Subject: Automatic panel loader for our saw and drilling lines

Hello all,

Our customers, furniture makers, still feed wood panels by hand, two people to a line. We want a fenced gantry loader that takes panels from either of two stacks, in any sequence, and lays them on its own roller conveyor. We expect to sell 120 a year.

Panels are 300 to 2,750 mm long, 300 to 1,220 mm wide, mostly 18 mm thick, and weigh up to 50 kg. Stacks stand up to 500 mm high and come by fork truck from the rear; whatever holds them must be rated for 3,000 kg, as loads are set down hard. While the stacks last we need 12 panels a minute, on two shifts, in wood dust.

The conveyor hands over to a line whose rollers are 1,030 mm above the floor and run at 40 m/min. Floors are out of level by up to 20 mm. The cell must fit a space of 6.8 x 5.6 m, doors shut, under a 3.2 m ceiling, and weigh less than 5 tonnes empty. Sites give 380 V three-phase, 11 kW, and air at 0.6 MPa.

Nobody may reach moving parts: guarding to ISO 13857, and opening a gate must stop everything. Fitters need a safe way to work under anything that could come down.

We are a steel fabrication and machine-building shop. Our laser takes sheets up to 3 m long, and our milling machine has 2 m of travel. Factory cost should stay near EUR 45,000.

Regards,
Product management

# The design

**What the brief comes down to**

Twelve panels a minute is 5 s each. The worst panel is 2,750 x 1,220 mm and 50 kg; the awkward one is 300 x 300 mm. X runs along the beam, Y along the conveyor, Z up.

**1. Two fast axes, not three**

The stacks stand left and right of the conveyor, all parallel, so a panel only goes up, across and down. A third axis along the conveyor would let the stacks stand anywhere, but it needs guides, a servo and a drive of its own. The cost aim decides for two main servo axes.

**2. The stack rises to the cups**

If the ram followed a stack down 500 mm at 0.67 m/s, the lowest panel would cost 1.5 s more: about 5.8 s, or 10 a minute. So each stack stands on a lift table, and a photocell holds its top at 1,056 mm. The ram needs only 350 mm of stroke, which also keeps the cell under the ceiling.

**3. A beam that does not twist**

The ram hangs 433 mm in front of the beam's centre, so the beam is a closed box, 381 x 381 x 7.94 mm. With 280 kg (estimated, panel included) at mid-span it sags 2,750 N x 4,520³ / (48 x 210,000 x 2.75 x 10⁸) = 0.09 mm. It is stock section because it is 5.37 m long and the laser takes 3 m. Rails and rack sit on welded pads, milled in lengths of 1,920 and 1,127 mm to suit the 2 m machine. The columns are hollow, of 6.35 mm plate, to hold the mass down.

**4. Drives for 5 s a panel**

| Axis | Needs | Has |
|---|---|---|
| Carriage | 280 kg x 6 m/s² = 1,680 N in bursts | 9.55 N m x 5 x 0.95 / 0.032 m = 1,400 N rated, 3,500 N peak, 2 m/s |
| Ram | 175 kg x (9.81 + 4) = 2,420 N in bursts | 4.77 x 15 x 0.94 / 0.032 = 2,100 N rated, 4,500 N peak, 0.67 m/s |
| Cup row | friction of a light bar | 0.32 x 60 x 0.55 / 0.05 = 210 N |
| Conveyor | 160 kg of rollers and panel x 1.5 m/s² = 240 N, before drag | 97 N m / 0.044 m = 2,200 N |

The longest crossing, 1.36 m, takes 1.0 s, and a 210 mm ram stroke 0.5 s. Two crossings, four strokes and 0.3 s for gripping make 4.3 s. A full 480 mm shift of the cup row takes 1.8 s at 0.26 m/s, about as long as the return, and the 0.7 s left of the 5 s covers any wait, so the stacks can alternate.

The carriage runs on size 30 ball guides, the ram on size 25, all with double wipers. The X rack's teeth face down, so dust does not settle in them. Limit switches trip 160 mm before the buffers: stopping from 2 m/s in that length takes 12.5 m/s², or 3,500 N, the drive's whole peak. Nothing is left for switching delay or the motor's inertia, so the carriage must slow down before the switches; how far has to be worked out, then tested.

**5. One gripper for 300 and 1,220 mm**

In a stack only the top face is free, so the gripper lifts with suction cups. Rows fixed 680 mm apart would miss a narrow panel; fixed at 200 mm they would leave 510 mm of a wide one hanging on each side. So one row shifts, from 200 to 680 mm, on two belts joined by a keyed shaft.

Each row has twelve 74 mm cups. Panels lie against the table's front wall, which stands higher than the pick level. The cups at 1,050 and 1,275 mm from centre therefore pass on either side of it. A 300 mm panel still gets two cups per row. Valves shut the uncovered cups, so one ejector serves a row. The largest panel covers 22 cups: at 50 kPa over a 70 mm seal, 22 x 192 N = 4,200 N, against 690 N while lifting.

**6. Three tonnes from a low deck**

The deck rises from 450 mm on a single scissor; the cylinders could take it to 1,650 mm, but a switch ends the rise at 1,086 mm. At the bottom the cylinders act on a 375 mm lever against 1,793 mm for the load, so 32.9 kN of stack and deck needs 157 kN, plus about 10 for friction. Two 90 mm bores at 16 MPa give 203 kN. Arms and frames are S355; PTFE-lined bushes turn on hardened 35 mm pins and plain S355 stubs, and need no grease to catch dust. Two hinged props per table hold the deck for fitters.

**7. Clearing the conveyor in time**

At 42 m/min a 2,750 mm panel leaves the drop zone in 4.2 s, starting ramp included. Rollers at 112.5 mm pitch put at least two under a 300 mm panel, which lands downstream of the one bar that takes a roller's place. One flat belt, pressed against the rollers' bare left ends, drives all 39; chain would need sprockets on every roller, and oil. Jacking legs move 50 mm each way.

**Making it**

- Plates, covers, lugs: laser-cut, folded where needed. No dies, which suits 120 a year.
- Frames, fence, table bases: sawn stock tube, welded, painted.
- Seats for rails and rack: milled after welding, so that distortion is cut away.
- Gripper and conveyor beams: slotted 6063 extrusion, sawn; fittings slide to their places. The conveyor beam and the cup clamps need extrusion dies of their own.
- Roller holders: injection moulded in PA6-GF30. At 80 per cell, 9,600 a year, they alone justify a mould; it asks for 1° of draft and thin ribs.
- Pins and track rollers: turned, hardened, ground.
- Bought: servos, reducers, guides, racks, cylinders, power units, cups, ejectors, rollers, switchgear.

**Cables and hoses**

The cabinet hangs on the right column. Leads run in a tray behind the beam, through a chain to the carriage and a second one to the ram. Power and encoder leads are separate. Floor ducts serve tables and conveyor.

**Assembly and service**

1. Anchor the columns; dowel and bolt the beam.
2. Fit rails, rack, carriage and ram; set the pinion's backlash in the screw holes.
3. Build the gripper aside, lift it to the ram and bolt it on from above.
4. Lay the ducts; build the conveyor, then the tables.
5. Erect the fence, hang the cabinet, fit the hood, lay cables.

Rollers lift out on sprung axles, and gates lift off their hinges.

**Check against the brief**

| Target | Verdict |
|---|---|
| 12 a minute | 14 calculated; to be tested |
| Panel sizes | met: cups reach both extremes, but the rows can't spread fully for the widest panels on the right stack |
| 50 kg | met by calculation; porous board to be tested |
| 3,000 kg stack | lift force met, 203 against 167 kN; strength of arms and pins under a hard set-down isn't shown and has to be worked out; proof load to be tested |
| 500 mm stack | met: 600 mm |
| Fork truck from the rear | met: gates leave at least 1,320 mm for 1,220 mm |
| Two shifts, wood dust | wipers fitted; life of guides, racks and belts still to be calculated |
| 1,030 mm, floor 20 mm out | conveyor met: 1,027 mm, legs ±50; columns and tables have no levelling and need shims |
| 40 m/min | met: 42 |
| 6.8 x 5.6 m, 3.2 m high | met: 6.04 x 5.03 m, 2.83 m with the ram up |
| Under 5 t | about 4.3 t, summed over the parts (first estimate 3.8 t); to be weighed |
| 380 V, 11 kW; air 0.6 MPa | designed for these, but motors of 10.4 kW and 0.7 kW of 24 V pass 11 kW together: the controller must never run both pumps at once; power draw to be tested |
| Gate stops everything | guard locks and a controlled stop; to be tested |
| Safe work under anything that could come down | decks: props fitted, to be tested under load; ram: **missed**, only its motor's brake holds it |
| ISO 13857 | **missed** |
| EUR 45,000 | not costed, parts and labour must be priced; served by two main servo axes, stock tube and a single mould |

Weak spots:

- The fence is open below 375 to 520 mm, so a person can crawl in. It needs lower panels, and one more under the conveyor at the outlet, where the way in is just as open. The outlet leaves 500 mm open above the rollers and needs a tunnel or a light curtain. The scissors have no trip bar and rely on the fence.
- The mesh's 47 mm openings call for 850 mm to moving parts, but the longest panels pass within 190 mm of it at the rear. It needs openings of 30 mm at most; reach over the 1,900 mm side panels is still to be checked.
- The belt guard ends 555 mm inside the front fence line, less than an arm's reach. It must run on until nobody at the outlet can touch the belt; how far has to be worked out together with the tunnel or curtain.
- For work under the ram, a steel pin must lock it to the carriage, and a fitter must be able to set it without standing below. Its size has to be worked out for the weight plus the drive's peak, in case that starts with the pin still in: at least 175 kg x 9.81 + 4,500 N = 6,220 N.
- A 500 mm stack holds 27 panels of 18 mm, and reloading stops the cell.
- A 1,220 mm stack sits 121 mm off the table's centre, so one side carries about 65%, which the arms' sum must use.
- To centre rows 680 mm apart on such a panel on the right, the ram would have to stand at 1,431 mm, but the limit switch trips at 1,340. The rows stay about 480 mm apart there, and 370 mm of panel hangs free on each side. An 18 mm board sags about 0.7 mm there; thinner ones need their own sum.
- If the mains fail, the X brake alone needs about 220 mm. The drive's dynamic braking must shorten that, or the buffer takes the rest, at least 160 J, which its data must confirm.

The gaps below the fence and under and over the conveyor, the coarse mesh, the short belt guard and the missing ram pin hold up release; the model that follows still has them.

design.py (build123d, millimetres) builds the pieces and their assembly, and ends with product, the parts list, where each made piece names the folder of its shop programs. Its other words: bodies: what moves as one, the first standing still; joins: how the copies of a body hold; joints: a tree, each at 0 in the pose drawn; stops: copies that meet at the end of a range; loops: pins that close a linkage; couples: gears, screws, belts and cables; springs: their two ends; cables: drawn only; order: each copy with the way it comes from, and how far; show: about six seconds of the product at work; stands: false if it is held, hung or bolted down; mounted: what a wall, door or bench holds; carries: the load of its use; yearly: how many are made in a year; spec: the ratings, loads, sizes and flows of such a product; drives: what moves each axis; tools: tool points with their payload. Part 1 of 6:

FILE: design.py
"""Fenced gantry panel loader: a carriage and a ram with a suction gripper, two scissor lift tables and a roller conveyor."""

from collections import defaultdict
from contextlib import contextmanager
from math import acos, asin, atan2, cos, degrees, pi, radians, sin, tan

from build123d import *


X, Y, Z = Vector(1, 0, 0), Vector(0, 1, 0), Vector(0, 0, 1)
LOW = (Align.CENTER, Align.CENTER, Align.MIN)
SIDES = (-1, 1)


def grid(xs, ys, *rest):
    return [(x, y, *rest) for x in xs for y in ys]


def both(size):
    return (-size, size)


def row(count, pitch, middle=0):
    return [middle + (k - (count - 1) / 2) * pitch for k in range(count)]


def corners(x0, x1, y0, y1):
    return [(x0, y0), (x1, y0), (x1, y1), (x0, y1)]


# ==================== Sizes

# Stock sheet by its gauge, and inch plate by its nearest millimetre
GA16, GA14, GA11 = 1.52, 1.9, 3.04
T5, T6, T10, T13, T16, T19 = 4.76, 6.35, 9.53, 12.7, 15.88, 19.05
THIN_WALL, TUBE_WALL = 1.5, 3  # stock tube
FOOT_T = T13  # every plate that is anchored to the floor
BEND_RATIO = 1.25  # inside radius of a bend, in thicknesses

# Screws: ISO 261 coarse pitches, ISO 273 clearance holes, ISO 4032 spanner sizes and nut heights
PITCH = {4: 0.7, 5: 0.8, 6: 1.0, 8: 1.25, 10: 1.5, 12: 1.75, 16: 2.0, 20: 2.5}
CLEAR = {4: 4.5, 5: 5.5, 6: 6.6, 8: 9, 10: 11, 12: 13.5, 16: 17.5, 20: 22}
SPANNER = {6: 10, 8: 13, 10: 16, 12: 18, 16: 24, 20: 30}
NUT_HEIGHT = {6: 5.2, 8: 6.8, 10: 8.4, 12: 10.8, 16: 14.8}
CAP_HEAD = {4: (7, 3), 5: (8.5, 4), 6: (10, 5), 8: (13, 6), 10: (16, 8), 12: (18, 10), 16: (24, 14)}  # head, key
BUTTON_HEAD = {5: (9.5, 2.75, 3), 6: (10.5, 3.3, 4), 8: (14, 4.4, 5)}  # head, height, key

# Block sensors
SENSOR_L, SENSOR_W, SENSOR_H, SENSOR_HOLES = 44, 26, 12, (-15, 15)

# Columns
COL_X, COL_Y, COL_W, COL_D = 2585, -310, 220, 960
BEAM_TOP, BEAM, BEAM_WALL, BEAM_R = 2300, 381, 7.94, 12  # a stock box section: the beam is longer than the laser table
BEAM_FACE, BEAM_HALF = -280, 2685
BEAM_Y, BEAM_Z, BEAM_BACK, BEAM_UNDER = BEAM_FACE + BEAM / 2, BEAM_TOP - BEAM / 2, BEAM_FACE + BEAM, BEAM_TOP - BEAM
COL_TOP = BEAM_UNDER - 2 * T19
COL_INSIDE = COL_W - 2 * T6
WINDOW_W, WINDOW_H, WINDOW_Z = 500, 1380, 950
PANEL_LAP, PANEL_SCREWS = 28, grid(both(WINDOW_W / 2 + 17), row(3, 640, WINDOW_Z))
FOOT_W, FOOT_D, FOOT_Y = 320, 310, 385
FOOT_ANCHORS, GUSSET_Y, GUSSET = grid(both(133), [127]), 405, (44, 85)
SHELF_IN, SHELF_LAP, SHELF_RIB = 325, 10, (200, 60)
BEAM_BOLTS = grid(row(4, 50), (BEAM_FACE - 50, BEAM_BACK + 39))  # eight M16 at each end
BEAM_DOWELS = grid(both(75), [BEAM_FACE - 85])
HEAD_W, HEAD_D, HEAD_Z = 230, 970, 1870
HEAD_SCREWS = grid([0], (BEAM_Y - 130, BEAM_Y + 130))
HEAD_LINE = [(-HEAD_W / 2 + GA14, -HEAD_D / 2), (HEAD_W / 2, -HEAD_D / 2), (HEAD_W / 2, HEAD_D / 2), (-HEAD_W / 2 + GA14, HEAD_D / 2)]
SIDE_FENCE_X, SIDE_FENCE_Z, SIDE_FENCE_H = 2503, 515, 1385
SIDE_FENCE_BOLTS = (SIDE_FENCE_Z + 190, SIDE_FENCE_Z + SIDE_FENCE_H - 190)
HANGERS = grid(both(400), (420, 1780))  # where the cabinet hangs
HANGER_T = 25.4

# Ball guides: rail width, height, screw, pitch, metal under the screw's head; block width, length, height, hole pattern, screw
GUIDES = {30: (28, 26, 8, 80, 14, 60, 98, 45, 40, 8), 25: (23, 22, 6, 60, 13, 48, 84, 40, 35, 6), 15: (15, 15, 4, 60, 9.5, 34, 61, 28, 26, 4)}
GUIDE_PLAY, BLOCK_THREAD = 0.05, {30: 10, 25: 8, 15: 5}  # HGH..CA blocks: the depth of their blind threads

MODULE, PINION_TEETH, BACKLASH = 2, 32, 0.12
TOOTH, PINION_R = pi * MODULE, MODULE * PINION_TEETH / 2
RACK_W, RACK_H, RACK_HOLE = 25, 40, 21  # RACK_HOLE: from the pitch line

# X axis
X_ENDS, X_POSE = {-1: -1530, 1: 1500}, 182
X_RAIL_L, X_RAIL_X, X_RAIL_Z = 3820, 110, (1951, 2268)
PAD_W, PAD_T, SHOULDER_W = 38.1, 12.5, 5  # seats and shoulders are milled after welding
PAD_FACE = BEAM_FACE - PAD_T
RAIL_SHOULDER, RACK_SHOULDER = -GUIDES[30][0] / 2, RACK_H - MODULE - RACK_HOLE
X_RACK_TEETH, X_RACK_SCREWS, X_RACK_START, X_PITCH_Z = 538, 15, -1358, 2190
X_RACK_L = X_RACK_TEETH * TOOTH
X_RACK_HOLES = row(X_RACK_SCREWS, X_RACK_L / X_RACK_SCREWS)
# Each strip of pads is milled length by length, as the beam is moved on along the table
RAIL_PAD_L, RACK_PAD_L = 1920, X_RACK_L / 3
RAIL_PADS, RACK_PADS = row(2, RAIL_PAD_L, X_RAIL_X), row(3, RACK_PAD_L, X_RACK_START + X_RACK_L / 2)
PLATE_LEFT, PLATE_RIGHT, PLATE_LOW, PLATE_TOP = -244, 508, 1900, 2320  # the carriage plate, from the ram's axis
PLATE_T, SPOT_FACE, BLOCK_SEAT = T19, 2, 0.5  # each guide block stands on a milled seat
X_SEAT, Z_SEAT, SEAT_R = (76, 64), (52, 66), 3.2
BUFFER_Z, BUFFER_OUT, BUFFER_L, BUFFER_D = 2112, 66, 55, 56
BRACKET_LEGS, BRACKET_H, BRACKET_HOLES = (101.6, 88.9), 104, grid((30, 80), both(26))
BRACKET_FACE = BEAM_FACE - T13  # each bracket stands on a pad
BUFFER_HEELS = {-1: X_ENDS[-1] + PLATE_LEFT - BUFFER_L, 1: X_ENDS[1] + PLATE_RIGHT + BUFFER_L}

# The tray behind the beam, for the X chain and its cables
TRAY_L, TRAYS, TRAY_W, TRAY_Z = 960, row(4, 960, 340), 116, 2070
TRAY_LINE = [(0, 80), (0, 0), (TRAY_W, 0), (TRAY_W, 50)]
TRAY_HOLES, TRAY_HOLE_Z = row(3, 400), 66
X_CHAIN_W, X_CHAIN_H, X_CHAIN_Y, X_CHAIN_LOOP, X_LINK = 94, 52, BEAM_BACK + 59, -550, 56
X_CHAIN_SCREWS = grid([20], both(35))  # from the chain's end, in its end brackets
BRIDGE_X, BRIDGE_W = 346, 110
X_CHAIN_MOVING = BRIDGE_X - X_LINK
X_CHAIN_FIXED = X_CHAIN_MOVING + sum(X_ENDS.values()) / 2  # at mid-travel: 40 links leave 110 of straight run at either buffer
# The carriage stops from 2 m/s within X_LEAD. Its dog covers a switch from there to the buffer, at a gap of 3.2
X_LEAD, X_DOG, X_SWITCH_Y = 160, (180, 30), BEAM_BACK - 32
X_SWITCHES = [(X_ENDS[side] + side * (X_DOG[0] / 2 - X_LEAD) + BRIDGE_X, X_SWITCH_Y) for side in SIDES]

# Carriage: x from the ram's axis
PLATE_BACK = PAD_FACE - GUIDES[30][7] + BLOCK_SEAT
PLATE_FACE = PLATE_BACK - PLATE_T
X_BLOCKS = grid((-182, 446), X_RAIL_Z)
Z_RAIL_X, Z_BLOCK_Z = 100, (1950, 2260)
X_PINION = (338, X_PITCH_Z - PINION_R)
HOOD_LOW, HOOD_TOP, HOOD_FRONT, HOOD_BEVEL, HOOD_EAR = 1998, 2510, -668, 34, 36
HOOD_LINE = [(PLATE_LEFT, PLATE_FACE + HOOD_EAR), (PLATE_LEFT, HOOD_FRONT + HOOD_BEVEL), (PLATE_LEFT + HOOD_BEVEL, HOOD_FRONT),
             (PLATE_RIGHT - HOOD_BEVEL, HOOD_FRONT), (PLATE_RIGHT, HOOD_FRONT + HOOD_BEVEL), (PLATE_RIGHT, PLATE_FACE + HOOD_EAR)]
CLEAT, CLEAT_L, CLEAT_Z, CLEAT_HOLE = 38.1, 200, 2112, 23  # the angles that hold the hood
CLEAT_SCREWS, HOOD_SCREWS = both(55), both(82)
CLEAT_TAPS = grid((PLATE_LEFT + GA16 + CLEAT_HOLE, PLATE_RIGHT - GA16 - CLEAT_HOLE), [CLEAT_Z + z for z in CLEAT_SCREWS])
BRIDGE_LINE = [(-BRIDGE_W / 2, 32), (-BRIDGE_W / 2, 0), (BRIDGE_W / 2, 0), (BRIDGE_W / 2, 32)]
BRIDGE_SCREWS, BRIDGE_END = row(3, 34), X_CHAIN_Y + X_CHAIN_W / 2 + 6
BOX_AT, BOX_SIZE, BOX_HOLES = (455, 2090), (60, 110, 50), both(45)  # the carriage's junction box

# Right-angle planetary reducers, frame 90: z along the output shaft from the flange, y toward the motor
FLANGE, FLANGE_T, PILOT, FLANGE_HOLES = 104, 12, 80, grid(both(42), both(42))
SHAFT_D, SHAFT_L, KEY, KEY_L, KEYSEAT = 22, 62.5, 6, 32, 3.5
MOTOR_BACK, MOTOR_UP = 85, 125
PINION_HUB, PINION_HUB_L = 44, 14
SERVOS = {"X": (130, 110, 145, 262, 68, 22), "Z": (100, 95, 115, 205, 40, 19)}  # frame, pilot, bolt circle, body, encoder, shaft

# Ram
Z_RANGE = (-25, 325)
RAM_W, RAM_D, RAM_WALL, RAM_TOP = 127, 228.6, TUBE_WALL, 2335
RAM_BACK = PLATE_FACE + BLOCK_SEAT - GUIDES[25][7]
RAM_Y = RAM_BACK - T13 - RAM_D / 2
GRIP_TOP = 1345  # the top of the gripper's beams
RAM_FOOT = GRIP_TOP + T19
RAM_LOW = RAM_FOOT + T13
BACK_W, BACK_LOW, Z_RAIL_L, Z_RAIL_Z = 260, 1560, 760, 1950
LAND, LAND_X = T16 - T13, (-78, Z_RAIL_X - GUIDES[25][0] / 2)  # what stands between the milled rail seats; its right edge is the datum
RAM_FLANGE, RAM_BOLTS, RAM_DOWELS = (250, 250), grid(both(100), row(3, 70)), [(-100, -105), (100, 105)]
Z_RACK_TEETH, Z_RACK_SCREWS, Z_RACK_LOW, Z_PITCH_X = 76, 4, 1680, -108
Z_RACK_HOLES = row(Z_RACK_SCREWS, Z_RACK_TEETH * TOOTH / Z_RACK_SCREWS, Z_RACK_LOW + Z_RACK_TEETH * TOOTH / 2)
Z_PINION = (Z_PITCH_X - PINION_R, 2100)
Z_FLANGE_Y = RAM_BACK - T13 - 1.5 - SHAFT_L
POST_SIZE, POST_X, POST_Z = (50.8, 25.4), -24, both(70)  # the posts under the Z reducer's mount, from its axis
POST_L, POST_HOLES = PLATE_FACE - Z_FLANGE_Y - T19, both(14)
STOP_SIZE, STOP_HOLES, PAD_D, PAD_H = (63.5, 25.4, 32), both(21), 20, 15  # the ram's stop and its pads
STOP_Z = RAM_TOP + Z_RANGE[0] - PAD_H - STOP_SIZE[1] / 2
CATCH_HOLES, CATCH_OUT = both(20), 34
CATCH_Z = STOP_Z - STOP_SIZE[1] / 2 - PAD_H - Z_RANGE[1]
# Each ram switch has a dog of its own, which reaches it Z_LEAD before the pad and covers it to the end
Z_LEAD, Z_DOG_OUT, Z_DOG_W = 10, 24, 26
Z_SWITCHES = {-1: (52, 2060), 1: (-52, CATCH_Z + Z_RANGE[1] - Z_LEAD)}
Z_DOG_Z = Z_SWITCHES[-1][1] - Z_RANGE[0] - Z_LEAD
CASING_W, CASING_BACK, CASING_BEVEL, CASING_Z, CASING_SLOT = 406, RAM_BACK + 14, 24, (1422, 2030), (12, 1485, 1935)
CASING_FRONT = RAM_Y - RAM_D / 2 - GA16
CASING_LINE = [(-CASING_W / 2, CASING_BACK), (-CASING_W / 2, CASING_FRONT + CASING_BEVEL), (-CASING_W / 2 + CASING_BEVEL, CASING_FRONT),
               (CASING_W / 2 - CASING_BEVEL, CASING_FRONT), (CASING_W / 2, CASING_FRONT + CASING_BEVEL), (CASING_W / 2, CASING_BACK)]
CASING_SCREWS = grid(both(42), (1445, 2012))
Z_CHAIN_W, Z_CHAIN_H, Z_CHAIN_R, Z_CHAIN_X, Z_CHAIN_TOP = 74, 36, 100, 224, 2665
Z_CHAIN_FIXED, Z_CHAIN_MOVING, Z_CHAIN_SCREWS = 2420, 2110, grid([20], both(30))
MAST_LOW, MAST_HOLES = 2240, grid(both(20), (2260, 2300))
Z_LINK, Z_LINKS = 40, (3, 6)
Z_CHAIN_REAR = PLATE_FACE - T6
Z_CHAIN_FRONT = Z_CHAIN_REAR - 2 * Z_CHAIN_R - Z_CHAIN_H

# Slotted aluminium profiles, series 40 with 8 mm slots
PROFILE, PORT, SLOT_LIP = 40, 6.8, 3.5
SLOT = [(4.1, 0), (4.1, SLOT_LIP), (10.5, SLOT_LIP), (10.5, 6.5), (5, 12)]  # half width, depth

# Gripper: x and y from the ram's axis
GRIP_Z = GRIP_TOP - PROFILE
GRIP_UNDER = GRIP_TOP - 2 * PROFILE
CROSS_Y, CROSS_HALF, LONG_X, TIE_Y = 705, 440, 165, 430
CROSS_FACE = CROSS_Y + PROFILE / 2
CORES = both(PROFILE / 2)  # the two cores and slot levels of a 40 x 80
CENTRE_PLATE, CENTRE_SCREWS = (370, 440), grid(both(LONG_X), row(3, 190))
EJECTORS, EJECTOR_HOLES = grid(both(75), [175]), both(52)
SPREAD_BELT_L, PULLEY_TEETH, BELT_PITCH = 2310, 32, 10
PULLEY_X, PULLEY_R, PULLEY_FLANGE, BELT_OUT, BELT_W, BELT_T = (SPREAD_BELT_L - PULLEY_TEETH * BELT_PITCH) / 4, 50, 120, 35, 16, 2.5
TENSION_BLOCK, TENSION_X, TENSION_SCREWS = (T19, 70, 31.75), CROSS_HALF + 15, (-25, 0)  # 15 of slack lets a belt over the flanges
END_PLATE, END_SCREWS = (350, 545), grid((370, 420), CORES)
GEAR_HOLES, GEAR_NECK = grid(both(23), both(23)), 50
BEARING_SEAT = 41.98  # N7 for a 6004 bearing
SPREAD_SHAFT_D, SPREAD_HALF = 20, CROSS_FACE + BELT_OUT + 14
SPREAD_KEY_L, PULLEY_KEY_Y, HUB_KEY_Y = 25, CROSS_FACE + 31, CROSS_FACE - GEAR_NECK - 57  # three DIN 6885 keys in line keep the belts in step
SPREAD_KEYS, SPREAD_MOTOR_END = (-PULLEY_KEY_Y, HUB_KEY_Y, PULLEY_KEY_Y), 220
CUP_X, CUP_Y, CUP_Z, CUP_D = 250, [side * y for side in SIDES for y in (125, 375, 625, 875, 1050, 1275)], 1056, 74
CLAMP_W, CLAMP_L, CLAMP_SCREW, BAR_Z = 44, 54, 18, 1182
BAR_OFFSET, BAR_HALF = CLAMP_W / 2 + PROFILE / 2, 1305
BAR_TOP = BAR_Z + PROFILE / 2
CUP_SEAT, CUP_STROKE, STEM_D, STEM_THREAD = 50, 20, 12, 9.728  # G1/8 at both ends of the stem
STEM_TUBE = (12.7, 3.8)  # the stem is the vacuum line
STEM_LOW, STEM_TIP, VALVE_H, HOSE_Z = BAR_Z - PROFILE / 2 - CUP_STROKE, 7, 26, 18
SPRING_L, SPRING_FREE, SPRING_D, SPRING_WIRE = BAR_Z - PROFILE / 2 - CUP_Z - CUP_SEAT, 70, 20, 1.2
SPREAD_RANGE = (-180, 300)
SLIDER_X = -CUP_X + BAR_OFFSET
SPREAD_RAIL_L = SPREAD_RANGE[1] - SPREAD_RANGE[0] + GUIDES[15][6]
SPREAD_RAIL_X = SLIDER_X + sum(SPREAD_RANGE) / 2
HANGER_W, HANGER_OUT, HANGER_SCREWS = 57.15, 85, both(32)
SLIDER_T, FIXED_T = GRIP_UNDER - GUIDES[15][7] - BAR_TOP, GRIP_UNDER - BAR_TOP
FLAG_W, FLAG_SCREWS, FLAG_CLAMP = 72, both(18), grid(both(26), both(14))
FLAG_LINE = [(HANGER_OUT + T5, BAR_TOP + 2), (HANGER_OUT + T5, GRIP_Z + PULLEY_R), (PROFILE / 2 + 12, GRIP_Z + PULLEY_R)]
END_STOP = (15.875, 19.05, 22)
GRIP_BOX_X = 55

# Roller conveyor
CONVEYOR_Y, SIDE_X, SIDE_W, SIDE_H, SIDE_Z = (-3570, 930), 620, 50, 275, 640
CONVEYOR_L = CONVEYOR_Y[1] - CONVEYOR_Y[0]
SIDE_IN, SIDE_OUT, SIDE_TOP, SIDE_MIDDLE = SIDE_X - SIDE_W / 2, SIDE_X + SIDE_W / 2, SIDE_Z + SIDE_H, SIDE_Z + SIDE_H / 2
SIDE_SLOTS, SIDE_PORTS = row(3, 112), both(56)
SLOT_Z = [SIDE_MIDDLE + z for z in SIDE_SLOTS]
STATIONS, BAR_STATION, ROLLER_Z, HOLDER_TOE, HOLDER_W, DRAFT = 40, 26, 1000, 25, 24, 1
ROLLER_PITCH = CONVEYOR_L / STATIONS
ROLLER_Y = [CONVEYOR_Y[0] + HOLDER_TOE + k * ROLLER_PITCH for k in range(STATIONS)]
ROLLER_D, ROLLER_HALF, SLEEVE_T, SLEEVE_START, AXLE_D = 50.8, 602, 2, -480, 12
HOLDER_IN, SPACER_BAR = SIDE_X - HOLDER_W / 2, 38.1
COVER_FACE, COVER_HOLE = T10, 40
COVER_LINE = [(-SIDE_IN, 60), (-SIDE_IN, -COVER_FACE), (SIDE_IN, -COVER_FACE), (SIDE_IN, 60)]
STRIP, STRIP_Z, STRIP_BRACKETS, BRACKET_W = (50.8, 12.7), 1032, [ROLLER_Y[k] + ROLLER_PITCH / 2 for k in range(1, STATIONS, 9)], 40
STRIP_LINE = [(SIDE_OUT + T5, SLOT_Z[2] - 20), (SIDE_OUT + T5, STRIP_Z), (SIDE_X - 14, STRIP_Z)]

# One flat belt, pressed against the rollers' bare ends by idlers
FLAT_BELT_X, FLAT_BELT_W, FLAT_BELT_T, IDLER_D, IDLER_W, IDLER_LIFT = -550, 50, 2, 50, 58, 4
IDLER_FLANGE, CROWN = (56, 2), 0.5  # flanged idlers guide the belt; the drum and both end idlers are crowned
DRUM_Y, DRUM_Z, DRUM_D, DRUM_W, SNUB_Y = -1840, 520, 88, 60, both(58)
PINCH_Z = ROLLER_Z - ROLLER_D / 2 - FLAT_BELT_T - IDLER_D / 2
GAPS = [*[k + 0.5 for k in range(1, BAR_STATION - 1, 2)], BAR_STATION, *[k + 0.5 for k in range(BAR_STATION + 2, STATIONS - 3, 2)], STATIONS - 2.5]
IDLERS = [(ROLLER_Y[0], PINCH_Z), *[(ROLLER_Y[0] + k * ROLLER_PITCH, PINCH_Z + IDLER_LIFT) for k in GAPS], (ROLLER_Y[-1], PINCH_Z)]
SNUBS = [(DRUM_Y + y, PINCH_Z - IDLER_D - FLAT_BELT_T) for y in SNUB_Y]
IDLER_RAIL, IDLER_RAIL_Z, IDLER_RAIL_SCREWS = (88.9, T13), 920, row(8, 600, -1350)
DRIVE_PLATE, DRIVE_SCREWS = (346, 420, 810), both(140)
TAKE_UP, TAKE_UP_LUG_Z, TAKE_UP_X = (-40, 15), 575, 14  # the drive lies 40 below slack, which stretches the belt 0.8%, and has 15 to go
STANDOFFS, STANDOFF_L, GEARMOTOR_HOLES = grid(both(105), both(75)), 80, grid(both(46), both(46))
GEARMOTOR_X = -SIDE_IN + 2 * T10 + STANDOFF_L
DRUM_SHAFT = GEARMOTOR_X - FLAT_BELT_X + DRUM_W / 2
# A guard round the belt at the outlet, with a finger between each two rollers
GUARD_Y, GUARD_NOTCH, GUARD_SPACER_L, GUARD_SCREWS = (CONVEYOR_Y[0] - 5, CONVEYOR_Y[0] + 1195), (48, 970), 68, grid((-3300, -2650), [893])
GUARD_X, GUARD_Z = -SIDE_IN + IDLER_RAIL[1] + GUARD_SPACER_L + GA14, (870, 985)
GUARD_LINE = [(5 - SIDE_IN, GUARD_Z[0]), (GUARD_X, GUARD_Z[0]), (GUARD_X, GUARD_Z[1]), (4 - HOLDER_IN, GUARD_Z[1])]

# Its legs, which telescope by 50 each way: x outward from a leg's web
LEG_Y, LEG_X, LEG_W, LEG_D, LEG_LOW, INNER_LEG_TOP = row(3, 1970, -1335), 600, 200, 65, 85, 210
LEG_TOP = SIDE_Z - T10
LEG_LINE = [(-LEG_D, -LEG_W / 2), (0, -LEG_W / 2), (0, LEG_W / 2), (-LEG_D, LEG_W / 2)]
INNER_LEG_W = LEG_W - 2 * T5 - 0.8
INNER_LEG_LINE = [(-LEG_D, -INNER_LEG_W / 2), (-T5, -INNER_LEG_W / 2), (-T5, INNER_LEG_W / 2), (-LEG_D, INNER_LEG_W / 2)]
LEG_SCREWS, LEG_TOP_SCREWS, LEG_GUSSET, LEG_BEAM = (105, 140), both(128), (40, 50), (152.4, 177.8)
JACK, JACK_LUGS, LEG_ANCHOR, EYE_Y = (-38, 45), (120, 265), (-45, -45), 28

# Lift tables: x from a table's middle
TABLE_X, DECK_FRONT, DECK_BACK, PIVOT_Y = 1220, -1610, 930, -1355
TRACK_X, BASE_W, BASE_H, WHEEL_D, WHEEL_W = 425, 76.2, 63.5, 100, 44
DECK_W, DECK_H, DECK_UNDER, CROSS_W, CROSS_H = 50.8, 101.6, 860, 101.6, 38.1
DECK_ROLLER_D, DECK_ROLLER_UP, DECK_ROLLERS = 76, 85, row(20, 125, (DECK_FRONT + DECK_BACK) / 2)
DECK_TOP, DECK_RANGE = DECK_UNDER + DECK_ROLLER_UP + DECK_ROLLER_D / 2, (450, 1650)
DECK_INSIDE, BASE_INSIDE = TRACK_X - DECK_W / 2, TRACK_X - BASE_W / 2
ARM_L, ARM_W, ARM_END, ARM_WAIST = 1800, 190, 90, 450
PIVOT_Z = BASE_H + WHEEL_D / 2
INNER_X, ARM_GAP = 340, 6.3
OUTER_X = INNER_X + T19 + ARM_GAP
PIN_D, PIN_HEAD, PIN_GRIP, BUSH_D, STUB_D = 35, 62, 2 * T19 + ARM_GAP, 39, 40
PIN_LOCK = 25  # a screw through each pin's head keeps it from turning in its lugs
# ISO 3547 bushes, 35 x 39, need no grease. The long ones and the cylinders' eyes take up to 78 kN: 56 MPa of the 140 that they bear
BUSH_L, LONG_BUSH_L, BOSS_D, PIN_BORE = 25, 40, 60, PIN_D + 0.25
LONG_GRIP = LONG_BUSH_L + 0.4 + 2 * T13
PIVOT_CROSS = (152.4, BASE_H, T6)  # it takes 72 kN from each fixed pivot
CLIP_GROOVE, CLIP_T = 33, 1.5  # DIN 471 circlip for a 35 shaft
TIE_AT, TIE_SIZE, TIE_HOLES = 780, (76.2, 25.4), both(22)
PUSH_TUBE, PUSH_AT, REAR_TUBE, REAR_AT = (127, 9.53), 400, (60.325, 4.76), 1650  # along the inner arm from its pivot
RAM_PIN, CYLINDER_X, CYLINDER_PIN = (510, 160), 250, (1130, 62)  # the rod's pin on the arm; the barrel's pin on the base
CYLINDER_BEAM = (203.2, 50.8, PIVOT_Y + 1272)
BORE, BARREL, ROD, PISTON_AT, PISTON_L, PORT_OUT = 90, 105, 45, 85, 50, 67
TAB_Y = (-1150, -1060, 700)
KEEPER_Y, KEEPER_L, KEEPER_W, KEEPER_H, KEEPER_SCREWS = PIVOT_Y + 1484, 770, 38, WHEEL_D + 0.3, both(417)  # under each upper track roller
KEEPER_LINE = [(-KEEPER_L / 2 - 50, 0), (-KEEPER_L / 2, 0), (-KEEPER_L / 2, KEEPER_H), (KEEPER_L / 2, KEEPER_H), (KEEPER_L / 2, 0), (KEEPER_L / 2 + 50, 0)]
# The load on the deck's hinge pulls each lower track roller up with 7 kN: it runs under a rail on two posts
HOLD_BAR = (25.4, 38.1)
HOLD_SCREWS = both((KEEPER_L + HOLD_BAR[1]) / 2)
PROP_Y, PROP_L, PROP_W, PROP_HEEL, PROP_SWING = PIVOT_Y + 900, 770, 36, 50, 93  # a maintenance prop on each base side
PROP_Z = PROP_W / 2 + 0.1
WALL_FRONT, WALL_D, WALL_IN, WALL_OUT, WALL_H, GUIDE_W = -1720, 88.9, 655, 1690, 1067, 76.2
WALL_BACK = WALL_FRONT + WALL_D
WALL_SPAN = WALL_OUT - WALL_D - WALL_IN - GUIDE_W
WALL_MIDDLE = WALL_IN + GUIDE_W + WALL_SPAN / 2
SILL_H, MID_RAIL_H, TOP_RAIL_H, TOP_RAIL_GAP = 152.4, 114.3, 101.6, 80
MID_RAIL_Z, GUIDE_POSTS = WALL_H - TOP_RAIL_H - MID_RAIL_H, (-480, DECK_BACK - GUIDE_W / 2)
INFILL_Y, SILL_BOX_Y = WALL_FRONT + 24, 14
WALL_STRIP, WALL_STRIPS = (25.4, 50.8), row(4, 240, 1130)  # flush with the wall's back, for a low stack to slide on
STACK_EYE_X, STACK_EYE_Y, STACK_EYE_Z, EYE_LEAD_X = 784, WALL_BACK - 30, CUP_Z, 747
PACK_Z, PACK_TANK, PACK_Y = {-1: 175, 1: 15}, (350, 222, 330), -1838  # the right one stands lower
PACK_HOLES, PACK_PASS = grid(both(130), (175, 300)), (250, 240)


def arm_angle(deck_top):
    return asin((deck_top - DECK_TOP + DECK_UNDER - WHEEL_D / 2 - PIVOT_Z) / ARM_L)


def on_inner_arm(along, up=0, angle=arm_angle(DECK_TOP)):
    return Vector(0, PIVOT_Y + along * cos(angle) - up * sin(angle), PIVOT_Z + along * sin(angle) + up * cos(angle))


def cylinder_span(deck_top):
    return on_inner_arm(*RAM_PIN, arm_angle(deck_top)) - Vector(0, PIVOT_Y + CYLINDER_PIN[0], CYLINDER_PIN[1])


CYLINDER_SHUT, CYLINDER_OPEN = (cylinder_span(top).length for top in DECK_RANGE)
# The upper travel switch sees a track roller's face and ends the rise just over pick level; the lower one sees an arm's end
DECK_LIMITS = (DECK_RANGE[0] + 5, STACK_EYE_Z + 30)
LOWER_SWITCH_Y, UPPER_SWITCH_Y = (on_inner_arm(ARM_L, 0, arm_angle(top)).Y + reach for top, reach in zip(DECK_LIMITS, (14, -35)))
UPPER_SWITCH_Z = BASE_H + 1 + SENSOR_W / 2
LAST_PANEL = cylinder_span(STACK_EYE_Z - 18).length - cylinder_span(DECK_TOP).length  # the stroke at which one 18 mm panel lies at pick level

# Fence
POST_W, POST_D, POST_WALL, FRAME = 88.9, 139.7, 3.5, 50.8
FENCE_X, FENCE_FRONT, FENCE_REAR, FRONT_H, REAR_H = 2520, -2930, 1290, 2000, 2130
OUTLET_X, LATCH_X, HINGE_X = 765, (-650, 2145), 525
FRONT_BOLTS, REAR_BOLTS, FRAME_Y = (550, 1620, 1900), (770, 1880), (POST_D - FRAME) / 2
MESH_PITCH, MESH_WIRE = 50, 3
SHOE_W, SHOE_H, SHOE_ANCHORS, SHOE_SCREWS = 72, 200, (-42, 18), (60, 160)  # inside each post
TONGUE = (66.675, 88.9, T5)  # a channel, whose back takes the post's screws
HINGE_GAP, LATCH_GAP, GATE_HINGES, LATCH_Z = 8, 16, (700, 1830), 1100  # the rear panels behind the tables are gates
# A gate shuts with its actuator flat on the face of the guard lock, which is also its stop
GATE_LOCK, GATE_LOCK_HOLES, ACTUATOR, ACTUATOR_HOLES, ACTUATOR_X = (180, 40, 40), both(60), (120, 36, 12), both(40), 22
GATE_LOCK_Y = FRAME_Y - FRAME / 2 - T6 - ACTUATOR[2] - GATE_LOCK[1] / 2
STATION, STATION_HOLES, STATION_Z, OUTLET_STATION_Y = (68, 50), both(43), 1400, -3300  # an emergency stop at each gate and at the outlet
HINGE_D, HINGE_L, HINGE_OUT, HINGE_DOG, SWING = 20, 60, 17, 6, 100
SIDE_FENCE_TOP, REAR_LOW = SIDE_FENCE_Z + SIDE_FENCE_H, 520
PANELS = {  # width, lower edge, upper edge
    "Front": (FENCE_X - OUTLET_X - POST_W, 375, FRONT_H),
    "Outlet": (2 * OUTLET_X - POST_W, 1530, FRONT_H),
    "Long side": (COL_Y - COL_D / 2 - T6 - FENCE_FRONT - POST_D / 2, SIDE_FENCE_Z, SIDE_FENCE_TOP),
    "Short side": (FENCE_REAR - POST_D / 2 - COL_Y - COL_D / 2 - T6, SIDE_FENCE_Z, SIDE_FENCE_TOP),
    "Rear": (HINGE_X - LATCH_X[0] - POST_W, REAR_LOW, REAR_H),
    "Narrow": (FENCE_X - LATCH_X[1] - POST_W, REAR_LOW, REAR_H),
    "Left gate": (LATCH_X[0] + FENCE_X - POST_W - HINGE_GAP - LATCH_GAP, REAR_LOW, REAR_H),
    "Right gate": (LATCH_X[1] - HINGE_X - POST_W - HINGE_GAP - LATCH_GAP, REAR_LOW, REAR_H),
}

# Cabinet, on the right column
CAB_BACK, CAB_FRONT, CAB_W, CAB_LOW, CAB_TOP = COL_X + COL_W / 2 + HANGER_T, 3225, HEAD_D, 300, BEAM_TOP
CAB_Z, CAB_REAR = (CAB_LOW + CAB_TOP) / 2, COL_Y + CAB_W / 2
CAB_LINE = [(CAB_FRONT - GA14, CAB_TOP), (CAB_BACK, CAB_TOP), (CAB_BACK, CAB_LOW), (CAB_FRONT - GA14, CAB_LOW)]
OPENING, DOOR_LAP, DOOR_FACE, DOOR_SEAL = (836, 1844), 16, CAB_FRONT + T6, (12, 6)  # the shut door squeezes its seal by a quarter
DOOR_W, DOOR_H = (size + 2 * DOOR_LAP for size in OPENING)
DOOR_RIB, DOOR_RIB_Y, LOCK_Y, LOCK_Z, LOCK_SCREWS, DOOR_PAD = 25.4, 380, -462, 550, both(20), (40, 70)
DOOR_EARTH, SIDE_EARTH = (300, -420), (3130, 800)
DOOR_LOCKS = {"door lock": LOCK_Z, "lower door lock": -LOCK_Z}
BACK_PLATE, BACK_PLATE_X = corners(-415, 415, 380, 1820), CAB_BACK + GA14 + T19
UNITS = {  # width, height, depth, and the place of each copy on the back plate
    "X drive": (100, 200, 200, [(-280, 1600)]),
    "Z drive": (85, 180, 180, [(-130, 1600)]),
    "Inverter": (90, 170, 150, [(20, 1600)]),
    "Braking resistor": (50, 220, 40, [(200, 1600), (290, 1600)]),
    "Controller": (220, 100, 90, [(-230, 1200)]),
    "Safety controller": (90, 110, 110, [(0, 1200)]),
    "Safety relay": (45, 110, 110, [(100, 1200)]),
    "Output module": (70, 100, 90, [(330, 1200)]),
    "Power supply": (85, 125, 125, [(200, 1200)]),
    "Drive contactor": (45, 90, 95, [(-320, 860), (-250, 860)]),
    "Pump starter": (45, 140, 95, [(-150, 860), (-80, 860)]),
    "Breaker block": (216, 90, 75, [(150, 860)]),
    "Mains filter": (80, 150, 70, [(-280, 560)]),
    "Terminal strip": (360, 50, 50, [(80, 560)]),
}
FITTING_T = 10
FITTINGS = {  # width and height of the flange; width, height and depth of what passes through the sheet
    "Touch screen": (300, 220, 262, 182, 45),
    "Stop button": (72, 72, 30, 30, 50),
    "Isolator": (72, 72, 36, 36, 60),
    "Filter fan": (204, 204, 164, 164, 70),
    "Outlet filter": (204, 204, 164, 164, 20),
    "Upper entry": (180, 60, 140, 24, 8),
    "Floor entry": (290, 64, 252, 32, 8),
    "Air unit": (110, 70, 0, 0, 0),
}
ON_DOOR = {"Touch screen": (0, 250), "Stop button": (0, 40), "Isolator": (-220, -100)}
ON_SIDE = {"Filter fan": (3000, 560), "Outlet filter": (3000, 1880), "Upper entry": (3075, TRAY_Z + GA11 + 9), "Air unit": (2830, 1000)}
FLOOR_ENTRY = (3060, 40)

# Cables: diameter, and place across the entry plate
UPPER_CABLES = {"X encoder": 8, "Z encoder": 8, "carriage bus": 9, "spread power": 8, "Z power": 12, "X power": 14, "left limit": 5, "right limit": 5}
FLOOR_CABLES = {"right pump": 12, "right valve": 6, "right bus": 8, "exit eye": 5, "outlet stop": 6, "drop eye": 5, "conveyor": 12,
                "left bus": 8, "left valve": 6, "left pump": 12, "left gate": 7, "left stop": 6, "right gate": 7, "right stop": 6}
UPPER_HOLES = dict(zip(UPPER_CABLES, zip(UPPER_CABLES.values(), row(len(UPPER_CABLES), 16))))
FLOOR_HOLES = {"mains": (22, -105), **dict(zip(FLOOR_CABLES, zip(FLOOR_CABLES.values(), row(len(FLOOR_CABLES), 14, 17))))}
CHAIN_LANES = {"X encoder": -37, "Z encoder": -27, "carriage bus": -17, "spread power": -7, "air": 4, "Z power": 17, "X power": 33}
BRIDGE_LANE = BRIDGE_X + 8

# Floor ducts from the cabinet to the tables and the conveyor
DUCT_L, DUCT_W, DUCT_H, DUCT_SHIFT, DUCT_TAB_AT, DUCT_ANCHOR = 800, 200, 34, 15, 280, 22
DUCT_LINE = [(-DUCT_W / 2, 0), (-DUCT_W / 2, DUCT_H), (DUCT_W / 2, DUCT_H), (DUCT_W / 2, 0)]
DUCT_Y, DUCT_X, DUCT_END = 1065, 350, -1470


# ==================== Features


def at(x=0, y=0, z=0, up=Z, along=None):
    """A place whose z axis points along up, and its x axis along along."""
    if along is None:
        along = Y if abs(up.X) > 0.5 else X
    return Plane((x, y, z), x_dir=along, z_dir=up).location


def block(x0, x1, y0, y1, z0, z1, mode=Mode.ADD):
    with Locations(((x0 + x1) / 2, (y0 + y1) / 2, (z0 + z1) / 2)):
        Box(abs(x1 - x0), abs(y1 - y0), abs(z1 - z0), mode=mode)


def rounds(d, length, points, way=Z, mode=Mode.ADD):
    """Cylinders that start at each point and run along way."""
    with Locations(*[at(*point, way) for point in points]):
        Cylinder(d / 2, length, align=LOW, mode=mode)


def holes(d, depth, points, way=Z):
    rounds(d, depth, points, way, Mode.SUBTRACT)


def blind_taps(d, depth, points, way):
    """Blind tapped holes: the thread, three pitches more of tap drill, and the drill's point."""
    core, deep = round(d - PITCH[d] + 0.01, 1), depth + 3 * PITCH[d]
    holes(d, depth, points, way)
    holes(core, deep, points, way)
    with Locations(*[at(*(Vector(point) + way * deep), way) for point in points]):
        Cone(core / 2, 0, 0.3 * core, align=LOW, mode=Mode.SUBTRACT)


def polygon(points, mode=Mode.ADD):
    """A polygon in the sketch, whichever way round its points run."""
    area = sum(a[0] * b[1] - b[0] * a[1] for a, b in zip(points, points[1:] + points[:1]))
    Polygon(*(points if area > 0 else points[::-1]), align=None, mode=mode)


def centred(w, h):
    return corners(-w / 2, w / 2, -h / 2, h / 2)


def plate(t, outline, bores=(), windows=()):
    """A flat piece on z = 0. bores: (x, y, d); windows: outlines."""
    with BuildPart() as part:
        with BuildSketch():
            polygon(outline)
            for window in windows:
                polygon(window, Mode.SUBTRACT)
            for x, y, d in bores:
                with Locations((x, y)):
                    Circle(d / 2, mode=Mode.SUBTRACT)
        extrude(amount=t)
    return part.part


def box_tube(w, h, wall, length, r=None):
    """A rectangular hollow section along z from 0."""
    r = r or 2 * wall
    with BuildPart() as part:
        with BuildSketch():
            RectangleRounded(w, h, r)
            RectangleRounded(w - 2 * wall, h - 2 * wall, r - wall, mode=Mode.SUBTRACT)
        extrude(amount=length)
    return part.part


def ring(outside, bore, length):
    with BuildPart() as part:
        Cylinder(outside / 2, length, align=LOW)
        Cylinder(bore / 2, length, align=LOW, mode=Mode.SUBTRACT)
    return part.part


def turned(outline):
    """A solid of revolution about z from (radius, z) corners."""
    with BuildPart() as part:
        with BuildSketch(Plane.XZ):
            polygon(outline)
        revolve(axis=Axis.Z)
    return part.part


def folded(line, t, z0, z1):
    """Sheet bent about lines along z. line: the corners of one face; the metal lies to its left."""
    points = [Vector(*p) for p in line]
    ways = [(b - a).normalized() for a, b in zip(points, points[1:])]
    lefts = [Z.cross(way) for way in ways]
    mitres = [lefts[0], *[(a + b) / (1 + a.dot(b)) for a, b in zip(lefts, lefts[1:])], lefts[-1]]
    other = [p + m * t for p, m in zip(points, mitres)]
    with BuildPart() as part:
        with BuildSketch(Plane.XY.offset(z0)) as section:
            polygon([(p.X, p.Y) for p in points + other[::-1]])
            for k in range(1, len(points) - 1):
                outer, inner = (points[k], other[k]) if ways[k - 1].cross(ways[k]).Z > 0 else (other[k], points[k])
                fillet(section.vertices().sort_by_distance(outer)[0], (BEND_RATIO + 1) * t)
                fillet(section.vertices().sort_by_distance(inner)[0], BEND_RATIO * t)
        extrude(amount=z1 - z0)
    return part.part


def angle_bar(w, h, wall, length):
    """An angle section along z from 0, its heel on the axis."""
    return plate(length, [(0, 0), (w, 0), (w, wall), (wall, wall), (wall, h), (0, h)])


def belt_line(wheels, shift):
    """A closed line round wheels (x, y, r), taken anticlockwise; r < 0 where the belt's back runs on the wheel."""
    wheels = [(Vector(x, y), r + shift) for x, y, r in wheels]
    spans = []
    for (a, ra), (b, rb) in zip(wheels, wheels[1:] + wheels[:1]):
        turn = atan2((b - a).Y, (b - a).X) - acos((ra - rb) / (b - a).length)
        out = Vector(cos(turn), sin(turn))
        spans.append((a + out * ra, b + out * rb))
    with BuildSketch() as face:
        with BuildLine():
            for (before, arrive), (leave, onward) in zip(spans[-1:] + spans[:-1], spans):
                TangentArc(arrive, leave, tangent=arrive - before)
                Line(leave, onward)
        make_face()
    return face.sketch


def belt(wheels, t, width):
    outside, inside = belt_line(wheels, t), belt_line(wheels, 0)
    with BuildPart() as part:
        with BuildSketch():
            add(outside)
            add(inside, mode=Mode.SUBTRACT)
        extrude(amount=width)
    return part.part


def hexagon(across, height, z=0, mode=Mode.ADD):
    with BuildSketch(Plane.XY.offset(z)) as outline:
        RegularPolygon(across / 2, 6, major_radius=False)
    extrude(outline.sketch, amount=height, mode=mode)


# ==================== Pieces


# ---- Standard parts


def shank(d, length):
    return [(0, -length), (d / 2, -length), (d / 2, 0)]


def make_cap_screw(d, length):
    head, key = CAP_HEAD[d]
    with BuildPart() as part:
        add(turned([*shank(d, length), (head / 2, 0), (head / 2, d), (0, d)]))
        hexagon(key, 0.55 * d, 0.45 * d, Mode.SUBTRACT)
    return part.part


def make_button_screw(d, length):
    head, height, key = BUTTON_HEAD[d]
    with BuildPart() as part:
        add(turned([*shank(d, length), (head / 2, 0), (0.42 * head, 0.55 * height), (0.62 * key, height), (0, height)]))
        hexagon(key, 0.6 * height, 0.4 * height, Mode.SUBTRACT)
    return part.part


def make_hex_bolt(d, length):
    with BuildPart() as part:
        add(turned([*shank(d, length), (0, 0)]))
        hexagon(SPANNER[d], 0.63 * d)
    return part.part


def make_anchor(d, grip):
    with BuildPart() as part:
        add(turned([*shank(d, grip), (0.9 * d, 0), (0.9 * d, 0.15 * d), (0, 0.15 * d)]))
        hexagon(SPANNER[d], 0.7 * d)
    return part.part


def make_set_screw(d, length):
    with BuildPart() as part:
        add(turned([(0, -length), (d / 2 - 0.5, -length), (d / 2, 0.5 - length), (d / 2, 0), (0, 0)]))
        hexagon(d / 2, d / 2, -d / 2, Mode.SUBTRACT)
    return part.part


def make_nut(d):
    with BuildPart() as part:
        hexagon(SPANNER[d], NUT_HEIGHT[d])
        holes(d, NUT_HEIGHT[d], [(0, 0, 0)])
    return part.part


def make_stud(d, length):
    return turned([*shank(d, length), (0, 0)])


def make_shoulder_screw():
    """ISO 7379; z = 0 is the shoulder that bears on the work."""
    with BuildPart() as part:
        add(turned([*shank(10, 15), (6, 0), (6, 16), (9, 16), (9, 25), (0, 25)]))
        hexagon(6, 5, 20, Mode.SUBTRACT)
    return part.part


def make_dowel(d, length):
    return turned([(0, 0), (0.4 * d, 0), (d / 2, d / 10), (d / 2, length - d / 10), (0.4 * d, length), (0, length)])


def make_sensor():
    """Its lead leaves at the +x end; it looks along +z."""
    with BuildPart() as part:
        block(*both(SENSOR_L / 2), *both(SENSOR_W / 2), 0, SENSOR_H)
        fillet(part.edges().filter_by(Axis.Z), 2)
        holes(CLEAR[4], SENSOR_H, grid(SENSOR_HOLES, [0], 0))
        holes(8, 5, grid(SENSOR_HOLES, [0], SENSOR_H - 5))
        holes(12, 0.5, [(0, 0, SENSOR_H - 0.5)])
    return part.part


# ---- Columns and beam


def column_face(bores=()):
    window = corners(*both(WINDOW_W / 2), WINDOW_Z - WINDOW_H / 2, WINDOW_Z + WINDOW_H / 2)
    return plate(T6, corners(*both(COL_D / 2), FOOT_T, COL_TOP), bores, [window])


def make_column_outer_plate():
    return column_face([(y, z, 6) for y, z in PANEL_SCREWS])


def make_column_inner_plate():
    return column_face()


def make_column_end_plate():
    return plate(T6, corners(*both(COL_INSIDE / 2), FOOT_T, COL_TOP), grid([SIDE_FENCE_X - COL_X], SIDE_FENCE_BOLTS, 8))


def make_column_jamb():
    return plate(T6, centred(COL_INSIDE, WINDOW_H))


def make_column_sill():
    """Sill and lintel run right across the column as its diaphragms"""
    return plate(T6, centred(COL_INSIDE, COL_D - 2 * T6), grid([0], both(370), 40))


def make_column_foot():
    return plate(FOOT_T, centred(FOOT_W, FOOT_D), [(x, y, CLEAR[20]) for x, y in FOOT_ANCHORS])


def gusset(t, w, h):
    return plate(t, [(0, 0), (w, 0), (w, 6), (6, h), (0, h)])


def make_foot_gusset():
    return gusset(T13, *GUSSET)


def make_shelf_gusset():
    return gusset(T13, *SHELF_RIB)


def shelf_outline(inner, outer, front, back):
    near, far = BEAM_FACE - SHELF_LAP, BEAM_BACK + SHELF_LAP
    return [(outer, front), (outer, back), (inner, back), (inner, far), (-SHELF_IN, far), (-SHELF_IN, near), (inner, near), (inner, front)]


def make_column_top():
    bores = [(x, y, 16) for x, y in BEAM_BOLTS] + [(x, y, 12) for x, y in BEAM_DOWELS]
    return plate(T19, shelf_outline(*both(COL_W / 2), COL_Y - COL_D / 2, COL_Y + COL_D / 2), bores)


def make_beam_foot():
    bores = [(x, y, CLEAR[16]) for x, y in BEAM_BOLTS] + [(x, y, 12) for x, y in BEAM_DOWELS]
    return plate(T19, shelf_outline(*both(COL_W / 2), BEAM_FACE - 110, COL_Y + COL_D / 2), bores)


def make_column_panel():
    return plate(GA16, centred(WINDOW_W + 2 * PANEL_LAP, WINDOW_H + 2 * PANEL_LAP), [(y, z - WINDOW_Z, CLEAR[6]) for y, z in PANEL_SCREWS])


def make_cabinet_hanger():
    return plate(HANGER_T, centred(50.8, 50.8), [(0, 0, 10)])


def make_beam():
    """Along z from its left end; x points to the back, y up."""
    with BuildPart() as part:
        add(box_tube(BEAM, BEAM, BEAM_WALL, 2 * BEAM_HALF, BEAM_R))
        holes(6, BEAM_WALL, [(BEAM / 2, TRAY_Z + TRAY_HOLE_Z - BEAM_Z, BEAM_HALF + x + dx) for x in TRAYS for dx in TRAY_HOLES], -X)
        holes(6, BEAM_WALL, [(y - BEAM_Y, BEAM / 2, BEAM_HALF + side * COL_X) for side in SIDES for _, y in HEAD_SCREWS], -Y)
        holes(4, BEAM_WALL, [(y - BEAM_Y, BEAM / 2, BEAM_HALF + x + dx) for x, y in X_SWITCHES for dx in SENSOR_HOLES], -Y)
    return part.part


def make_beam_diaphragm():
    """It closes the box against twisting; the hole vents it"""
    return plate(T6, centred(BEAM - 10, BEAM - 10), [(0, 0, 60)])


def rail_holes(size, length):
    pitch = GUIDES[size][3]
    return row(int((length - 20) // pitch) + 1, pitch)


def seat_pad(length, shoulder, screws):
    """Along x, its holes on y = 0. shoulder: the y of the datum that the rail or rack is pushed against."""
    side = 1 if shoulder > 0 else -1
    edge = shoulder + side * SHOULDER_W
    with BuildPart() as part:
        block(*both(length / 2), edge - side * PAD_W, edge, 0, T16)
        block(*both(length / 2), edge - side * PAD_W, shoulder, PAD_T, T16, Mode.SUBTRACT)
        holes(8, PAD_T, grid(screws, [0], 0))
    return part.part


def make_rail_pad():
    return seat_pad(RAIL_PAD_L, RAIL_SHOULDER, rail_holes(30, RAIL_PAD_L))


def make_rack_pad():
    return seat_pad(RACK_PAD_L, RACK_SHOULDER, [x for x in X_RACK_HOLES if abs(x) < RACK_PAD_L / 2])


def make_head_cover():
    return folded(HEAD_LINE, GA14, 0, BEAM_TOP - HEAD_Z)


def make_head_lid():
    return plate(GA14, centred(HEAD_W, HEAD_D), [(x, y - COL_Y, CLEAR[6]) for x, y in HEAD_SCREWS])

def make_head_front_cheek():
    return plate(GA14, corners(COL_Y - HEAD_D / 2, BEAM_FACE - SHELF_LAP - 1, *both((BEAM_TOP - HEAD_Z) / 2)))


def make_head_rear_cheek():
    return plate(GA14, corners(BEAM_BACK + SHELF_LAP + 1, COL_Y + HEAD_D / 2, *both((BEAM_TOP - HEAD_Z) / 2)))


def rail_section(size, play=0):
    """HGR profile rail: the balls run in the waist."""
    w, h = GUIDES[size][:2]
    half = [(0.5, 0), (0.5, 0.35), (0.36, 0.5), (0.36, 0.62), (0.5, 0.78), (0.5, 0.93), (0.45, 1)]
    right = [(a * w + play, b * h + (play if b > 0.9 else 0)) for a, b in half]
    return right + [(-a, b) for a, b in right[::-1]]


def make_rail(size, length):
    """Along x, its seat on z = 0."""
    _, h, d, _, under = GUIDES[size][:5]
    with BuildPart() as part:
        with BuildSketch(Plane.YZ):
            polygon(rail_section(size))
        extrude(amount=length / 2, both=True)
        holes(CLEAR[d], h, grid(rail_holes(size, length), [0], 0))
        holes(CAP_HEAD[d][0] + 1, h, grid(rail_holes(size, length), [0], under))
    return part.part


def block_holes(size):
    return grid(both(GUIDES[size][8] / 2), both(GUIDES[size][8] / 2))


def make_guide_block(size):
    """HGH block with an end cap and a double wiper at each end; z = 0 is the rail's seat."""
    w, length, h, _, d = GUIDES[size][5:]
    with BuildPart() as part:
        block(*both(0.36 * length), *both(w / 2), 0.14 * h, h)
        block(*both(length / 2), *both(w / 2 - 1), 0.14 * h, h - 1)
        with BuildSketch(Plane.YZ):
            polygon(rail_section(size, GUIDE_PLAY))
        extrude(amount=length, both=True, mode=Mode.SUBTRACT)
        holes(d, BLOCK_THREAD[size], [(x, y, h) for x, y in block_holes(size)], -Z)
    return part.part


def make_rack(teeth, screws):
    """Along x from 0, where a tooth is halved; the pitch line is y = 0 and the teeth point to -y."""
    length, slope = teeth * TOOTH, tan(radians(20))
    gap = lambda y: TOOTH / 4 - y * slope
    edge = [(0, -MODULE)]
    for k in range(teeth):
        middle = (k + 0.5) * TOOTH
        edge += [(middle - gap(-MODULE), -MODULE), (middle - gap(1.25 * MODULE), 1.25 * MODULE), (middle + gap(1.25 * MODULE), 1.25 * MODULE), (middle + gap(-MODULE), -MODULE)]
    seats = row(screws, length / screws, length / 2)
    with BuildPart() as part:
        add(plate(RACK_W, [*edge, (length, -MODULE), (length, RACK_H - MODULE), (0, RACK_H - MODULE)], grid(seats, [RACK_HOLE], CLEAR[8])))
        holes(14, RACK_W, grid(seats, [RACK_HOLE], 14))
    return part.part


def make_buffer_pad():
    return plate(T13, corners(-4, BRACKET_LEGS[0] + 4, *both(BRACKET_H / 2 + 4)), [(x, z, 10) for x, z in BRACKET_HOLES])


def make_buffer_bracket():
    with BuildPart() as part:
        add(angle_bar(*BRACKET_LEGS, T13, BRACKET_H))
        holes(CLEAR[10], T13, [(x, 0, BRACKET_H / 2 + z) for x, z in BRACKET_HOLES], Y)
        holes(10, T13, [(0, BUFFER_OUT - T13, BRACKET_H / 2)], X)
    return part.part


def make_buffer_rib():
    return gusset(T10, *[leg - T13 for leg in BRACKET_LEGS])


def make_cone_buffer():
    r = BUFFER_D / 2
    return turned([*shank(10, 12), (r, 0), (r, 0.2 * BUFFER_L), (0.75 * r, 0.55 * BUFFER_L), (0.25 * r, BUFFER_L), (0, BUFFER_L)])


def chain_tray(bores=()):
    """x points to the back, y up, z along the beam."""
    with BuildPart() as part:
        add(folded(TRAY_LINE, GA11, *both(TRAY_L / 2 - 1)))
        holes(CLEAR[6], GA11, [(0, TRAY_HOLE_Z, z) for z in TRAY_HOLES], X)
        if bores:
            holes(CLEAR[6], GA11, bores, Y)
    return part.part


def make_chain_tray():
    return chain_tray()


def make_anchor_tray():
    """The tray that holds the chain's fixed end."""
    return chain_tray([(X_CHAIN_Y - BEAM_BACK + dy, 0, X_CHAIN_FIXED + dx - TRAYS[1]) for dx, dy in X_CHAIN_SCREWS])


# ---- Carriage and ram


def make_carriage_plate():
    """x from the ram's axis, y is the height, z = 0 its back. The play of its screws on the X blocks sets the pinion's backlash."""
    bores = [(x + dx, z + dz, CLEAR[8]) for x, z in X_BLOCKS for dx, dz in block_holes(30)]
    bores += [(x + dx, z + dz, CLEAR[6]) for x, z in grid(both(Z_RAIL_X), Z_BLOCK_Z) for dx, dz in block_holes(25)]
    bores += [(*X_PINION, PILOT)] + [(X_PINION[0] + x, X_PINION[1] + z, 6) for x, z in FLANGE_HOLES]
    bores += [(Z_PINION[0] + POST_X + x, Z_PINION[1] + z, 8) for x, z in grid(POST_HOLES, POST_Z)]
    bores += grid(STOP_HOLES, [STOP_Z], 8) + [(Z_CHAIN_X + x, z, 6) for x, z in MAST_HOLES]
    bores += [(x, z, 6) for x, z in CLEAT_TAPS]
    bores += [(x, z + dz, 4) for x, z in Z_SWITCHES.values() for dz in SENSOR_HOLES] + [(BOX_AT[0] - 20, BOX_AT[1] + z, 4) for z in BOX_HOLES]
    with BuildPart() as part:
        add(plate(PLATE_T, corners(PLATE_LEFT, PLATE_RIGHT, PLATE_LOW, PLATE_TOP), bores))
        for seat, places, low in ((X_SEAT, X_BLOCKS, 0), (Z_SEAT, grid(both(Z_RAIL_X), Z_BLOCK_Z), PLATE_T - BLOCK_SEAT)):
            with BuildSketch(Plane.XY.offset(low)):
                with Locations(*places):
                    RectangleRounded(*seat, SEAT_R)
            extrude(amount=BLOCK_SEAT, mode=Mode.SUBTRACT)
        holes(14, SPOT_FACE, [(x + dx, z + dz, PLATE_T) for x, z in X_BLOCKS for dx, dz in block_holes(30)], -Z)
        blind_taps(6, 15, [(BRIDGE_X + x, PLATE_TOP, PLATE_T / 2) for x in BRIDGE_SCREWS], -Y)
    return part.part


def motor_holes(axis):
    half = SERVOS[axis][2] / 2 * cos(pi / 4)
    return grid(both(half), both(half))


def make_reducer(axis):
    frame, pilot = SERVOS[axis][:2]
    top = (0, MOTOR_UP, -MOTOR_BACK)
    with BuildPart() as part:
        block(*both(FLANGE / 2), *both(FLANGE / 2), -FLANGE_T, 0)
        chamfer(part.edges().filter_by(Axis.Z), 4)
        rounds(PILOT - 0.04, 8, [(0, 0, 0)])
        rounds(90, MOTOR_BACK + 45, [(0, 0, 0)], -Z)
        rounds(68, MOTOR_UP, [top], -Y)
        block(*both(frame / 2), MOTOR_UP - 20, MOTOR_UP, -MOTOR_BACK - frame / 2, -MOTOR_BACK + frame / 2)
        holes(CLEAR[6], FLANGE_T, [(x, y, 0) for x, y in FLANGE_HOLES], -Z)
        holes(35.1, MOTOR_BACK + 28, [(0, 0, 8)], -Z)
        holes(40.1, MOTOR_UP - 25.9, [(0, MOTOR_UP - 7.9, -MOTOR_BACK)], -Y)
        holes(34, 10, [top], -Y)
        holes(pilot + 0.04, 5, [top], -Y)
        holes(8, 20, [(x, MOTOR_UP, z - MOTOR_BACK) for x, z in motor_holes(axis)], -Y)
    return part.part


def make_reducer_shaft():
    """With a DIN 6885 keyway toward +x."""
    with BuildPart() as part:
        add(turned([(0, -MOTOR_BACK - 19.9), (17.5, -MOTOR_BACK - 19.9), (17.5, 8), (14, 8), (14, SHAFT_L - RACK_W - PINION_HUB_L), (SHAFT_D / 2, SHAFT_L - RACK_W - PINION_HUB_L),
                    (SHAFT_D / 2, SHAFT_L - 1), (SHAFT_D / 2 - 1, SHAFT_L), (0, SHAFT_L)]))
        block(SHAFT_D / 2 - KEYSEAT, SHAFT_D, *both(KEY / 2), SHAFT_L - 4 - KEY_L, SHAFT_L - 4, Mode.SUBTRACT)
    return part.part


def make_reducer_input(axis):
    """The hub that takes the servo's keyed shaft; z = 0 is the motor's flange."""
    d = SERVOS[axis][5]
    with BuildPart() as part:
        rounds(40, MOTOR_UP - 26.1, [(0, 0, -8)], -Z)
        holes(d + 0.02, 50, [(0, 0, -8)], -Z)
        block(0, d / 2 + 2.8, *both(KEY / 2 + 0.01), -58, -8, Mode.SUBTRACT)
    return part.part


def servo_plugs(axis):
    """The power and the encoder socket, on the motor's +y side."""
    frame, _, _, length, encoder, _ = SERVOS[axis]
    return (0, frame / 2 + 14, length - 45), (0, 0.38 * frame + 14, length + encoder / 2)
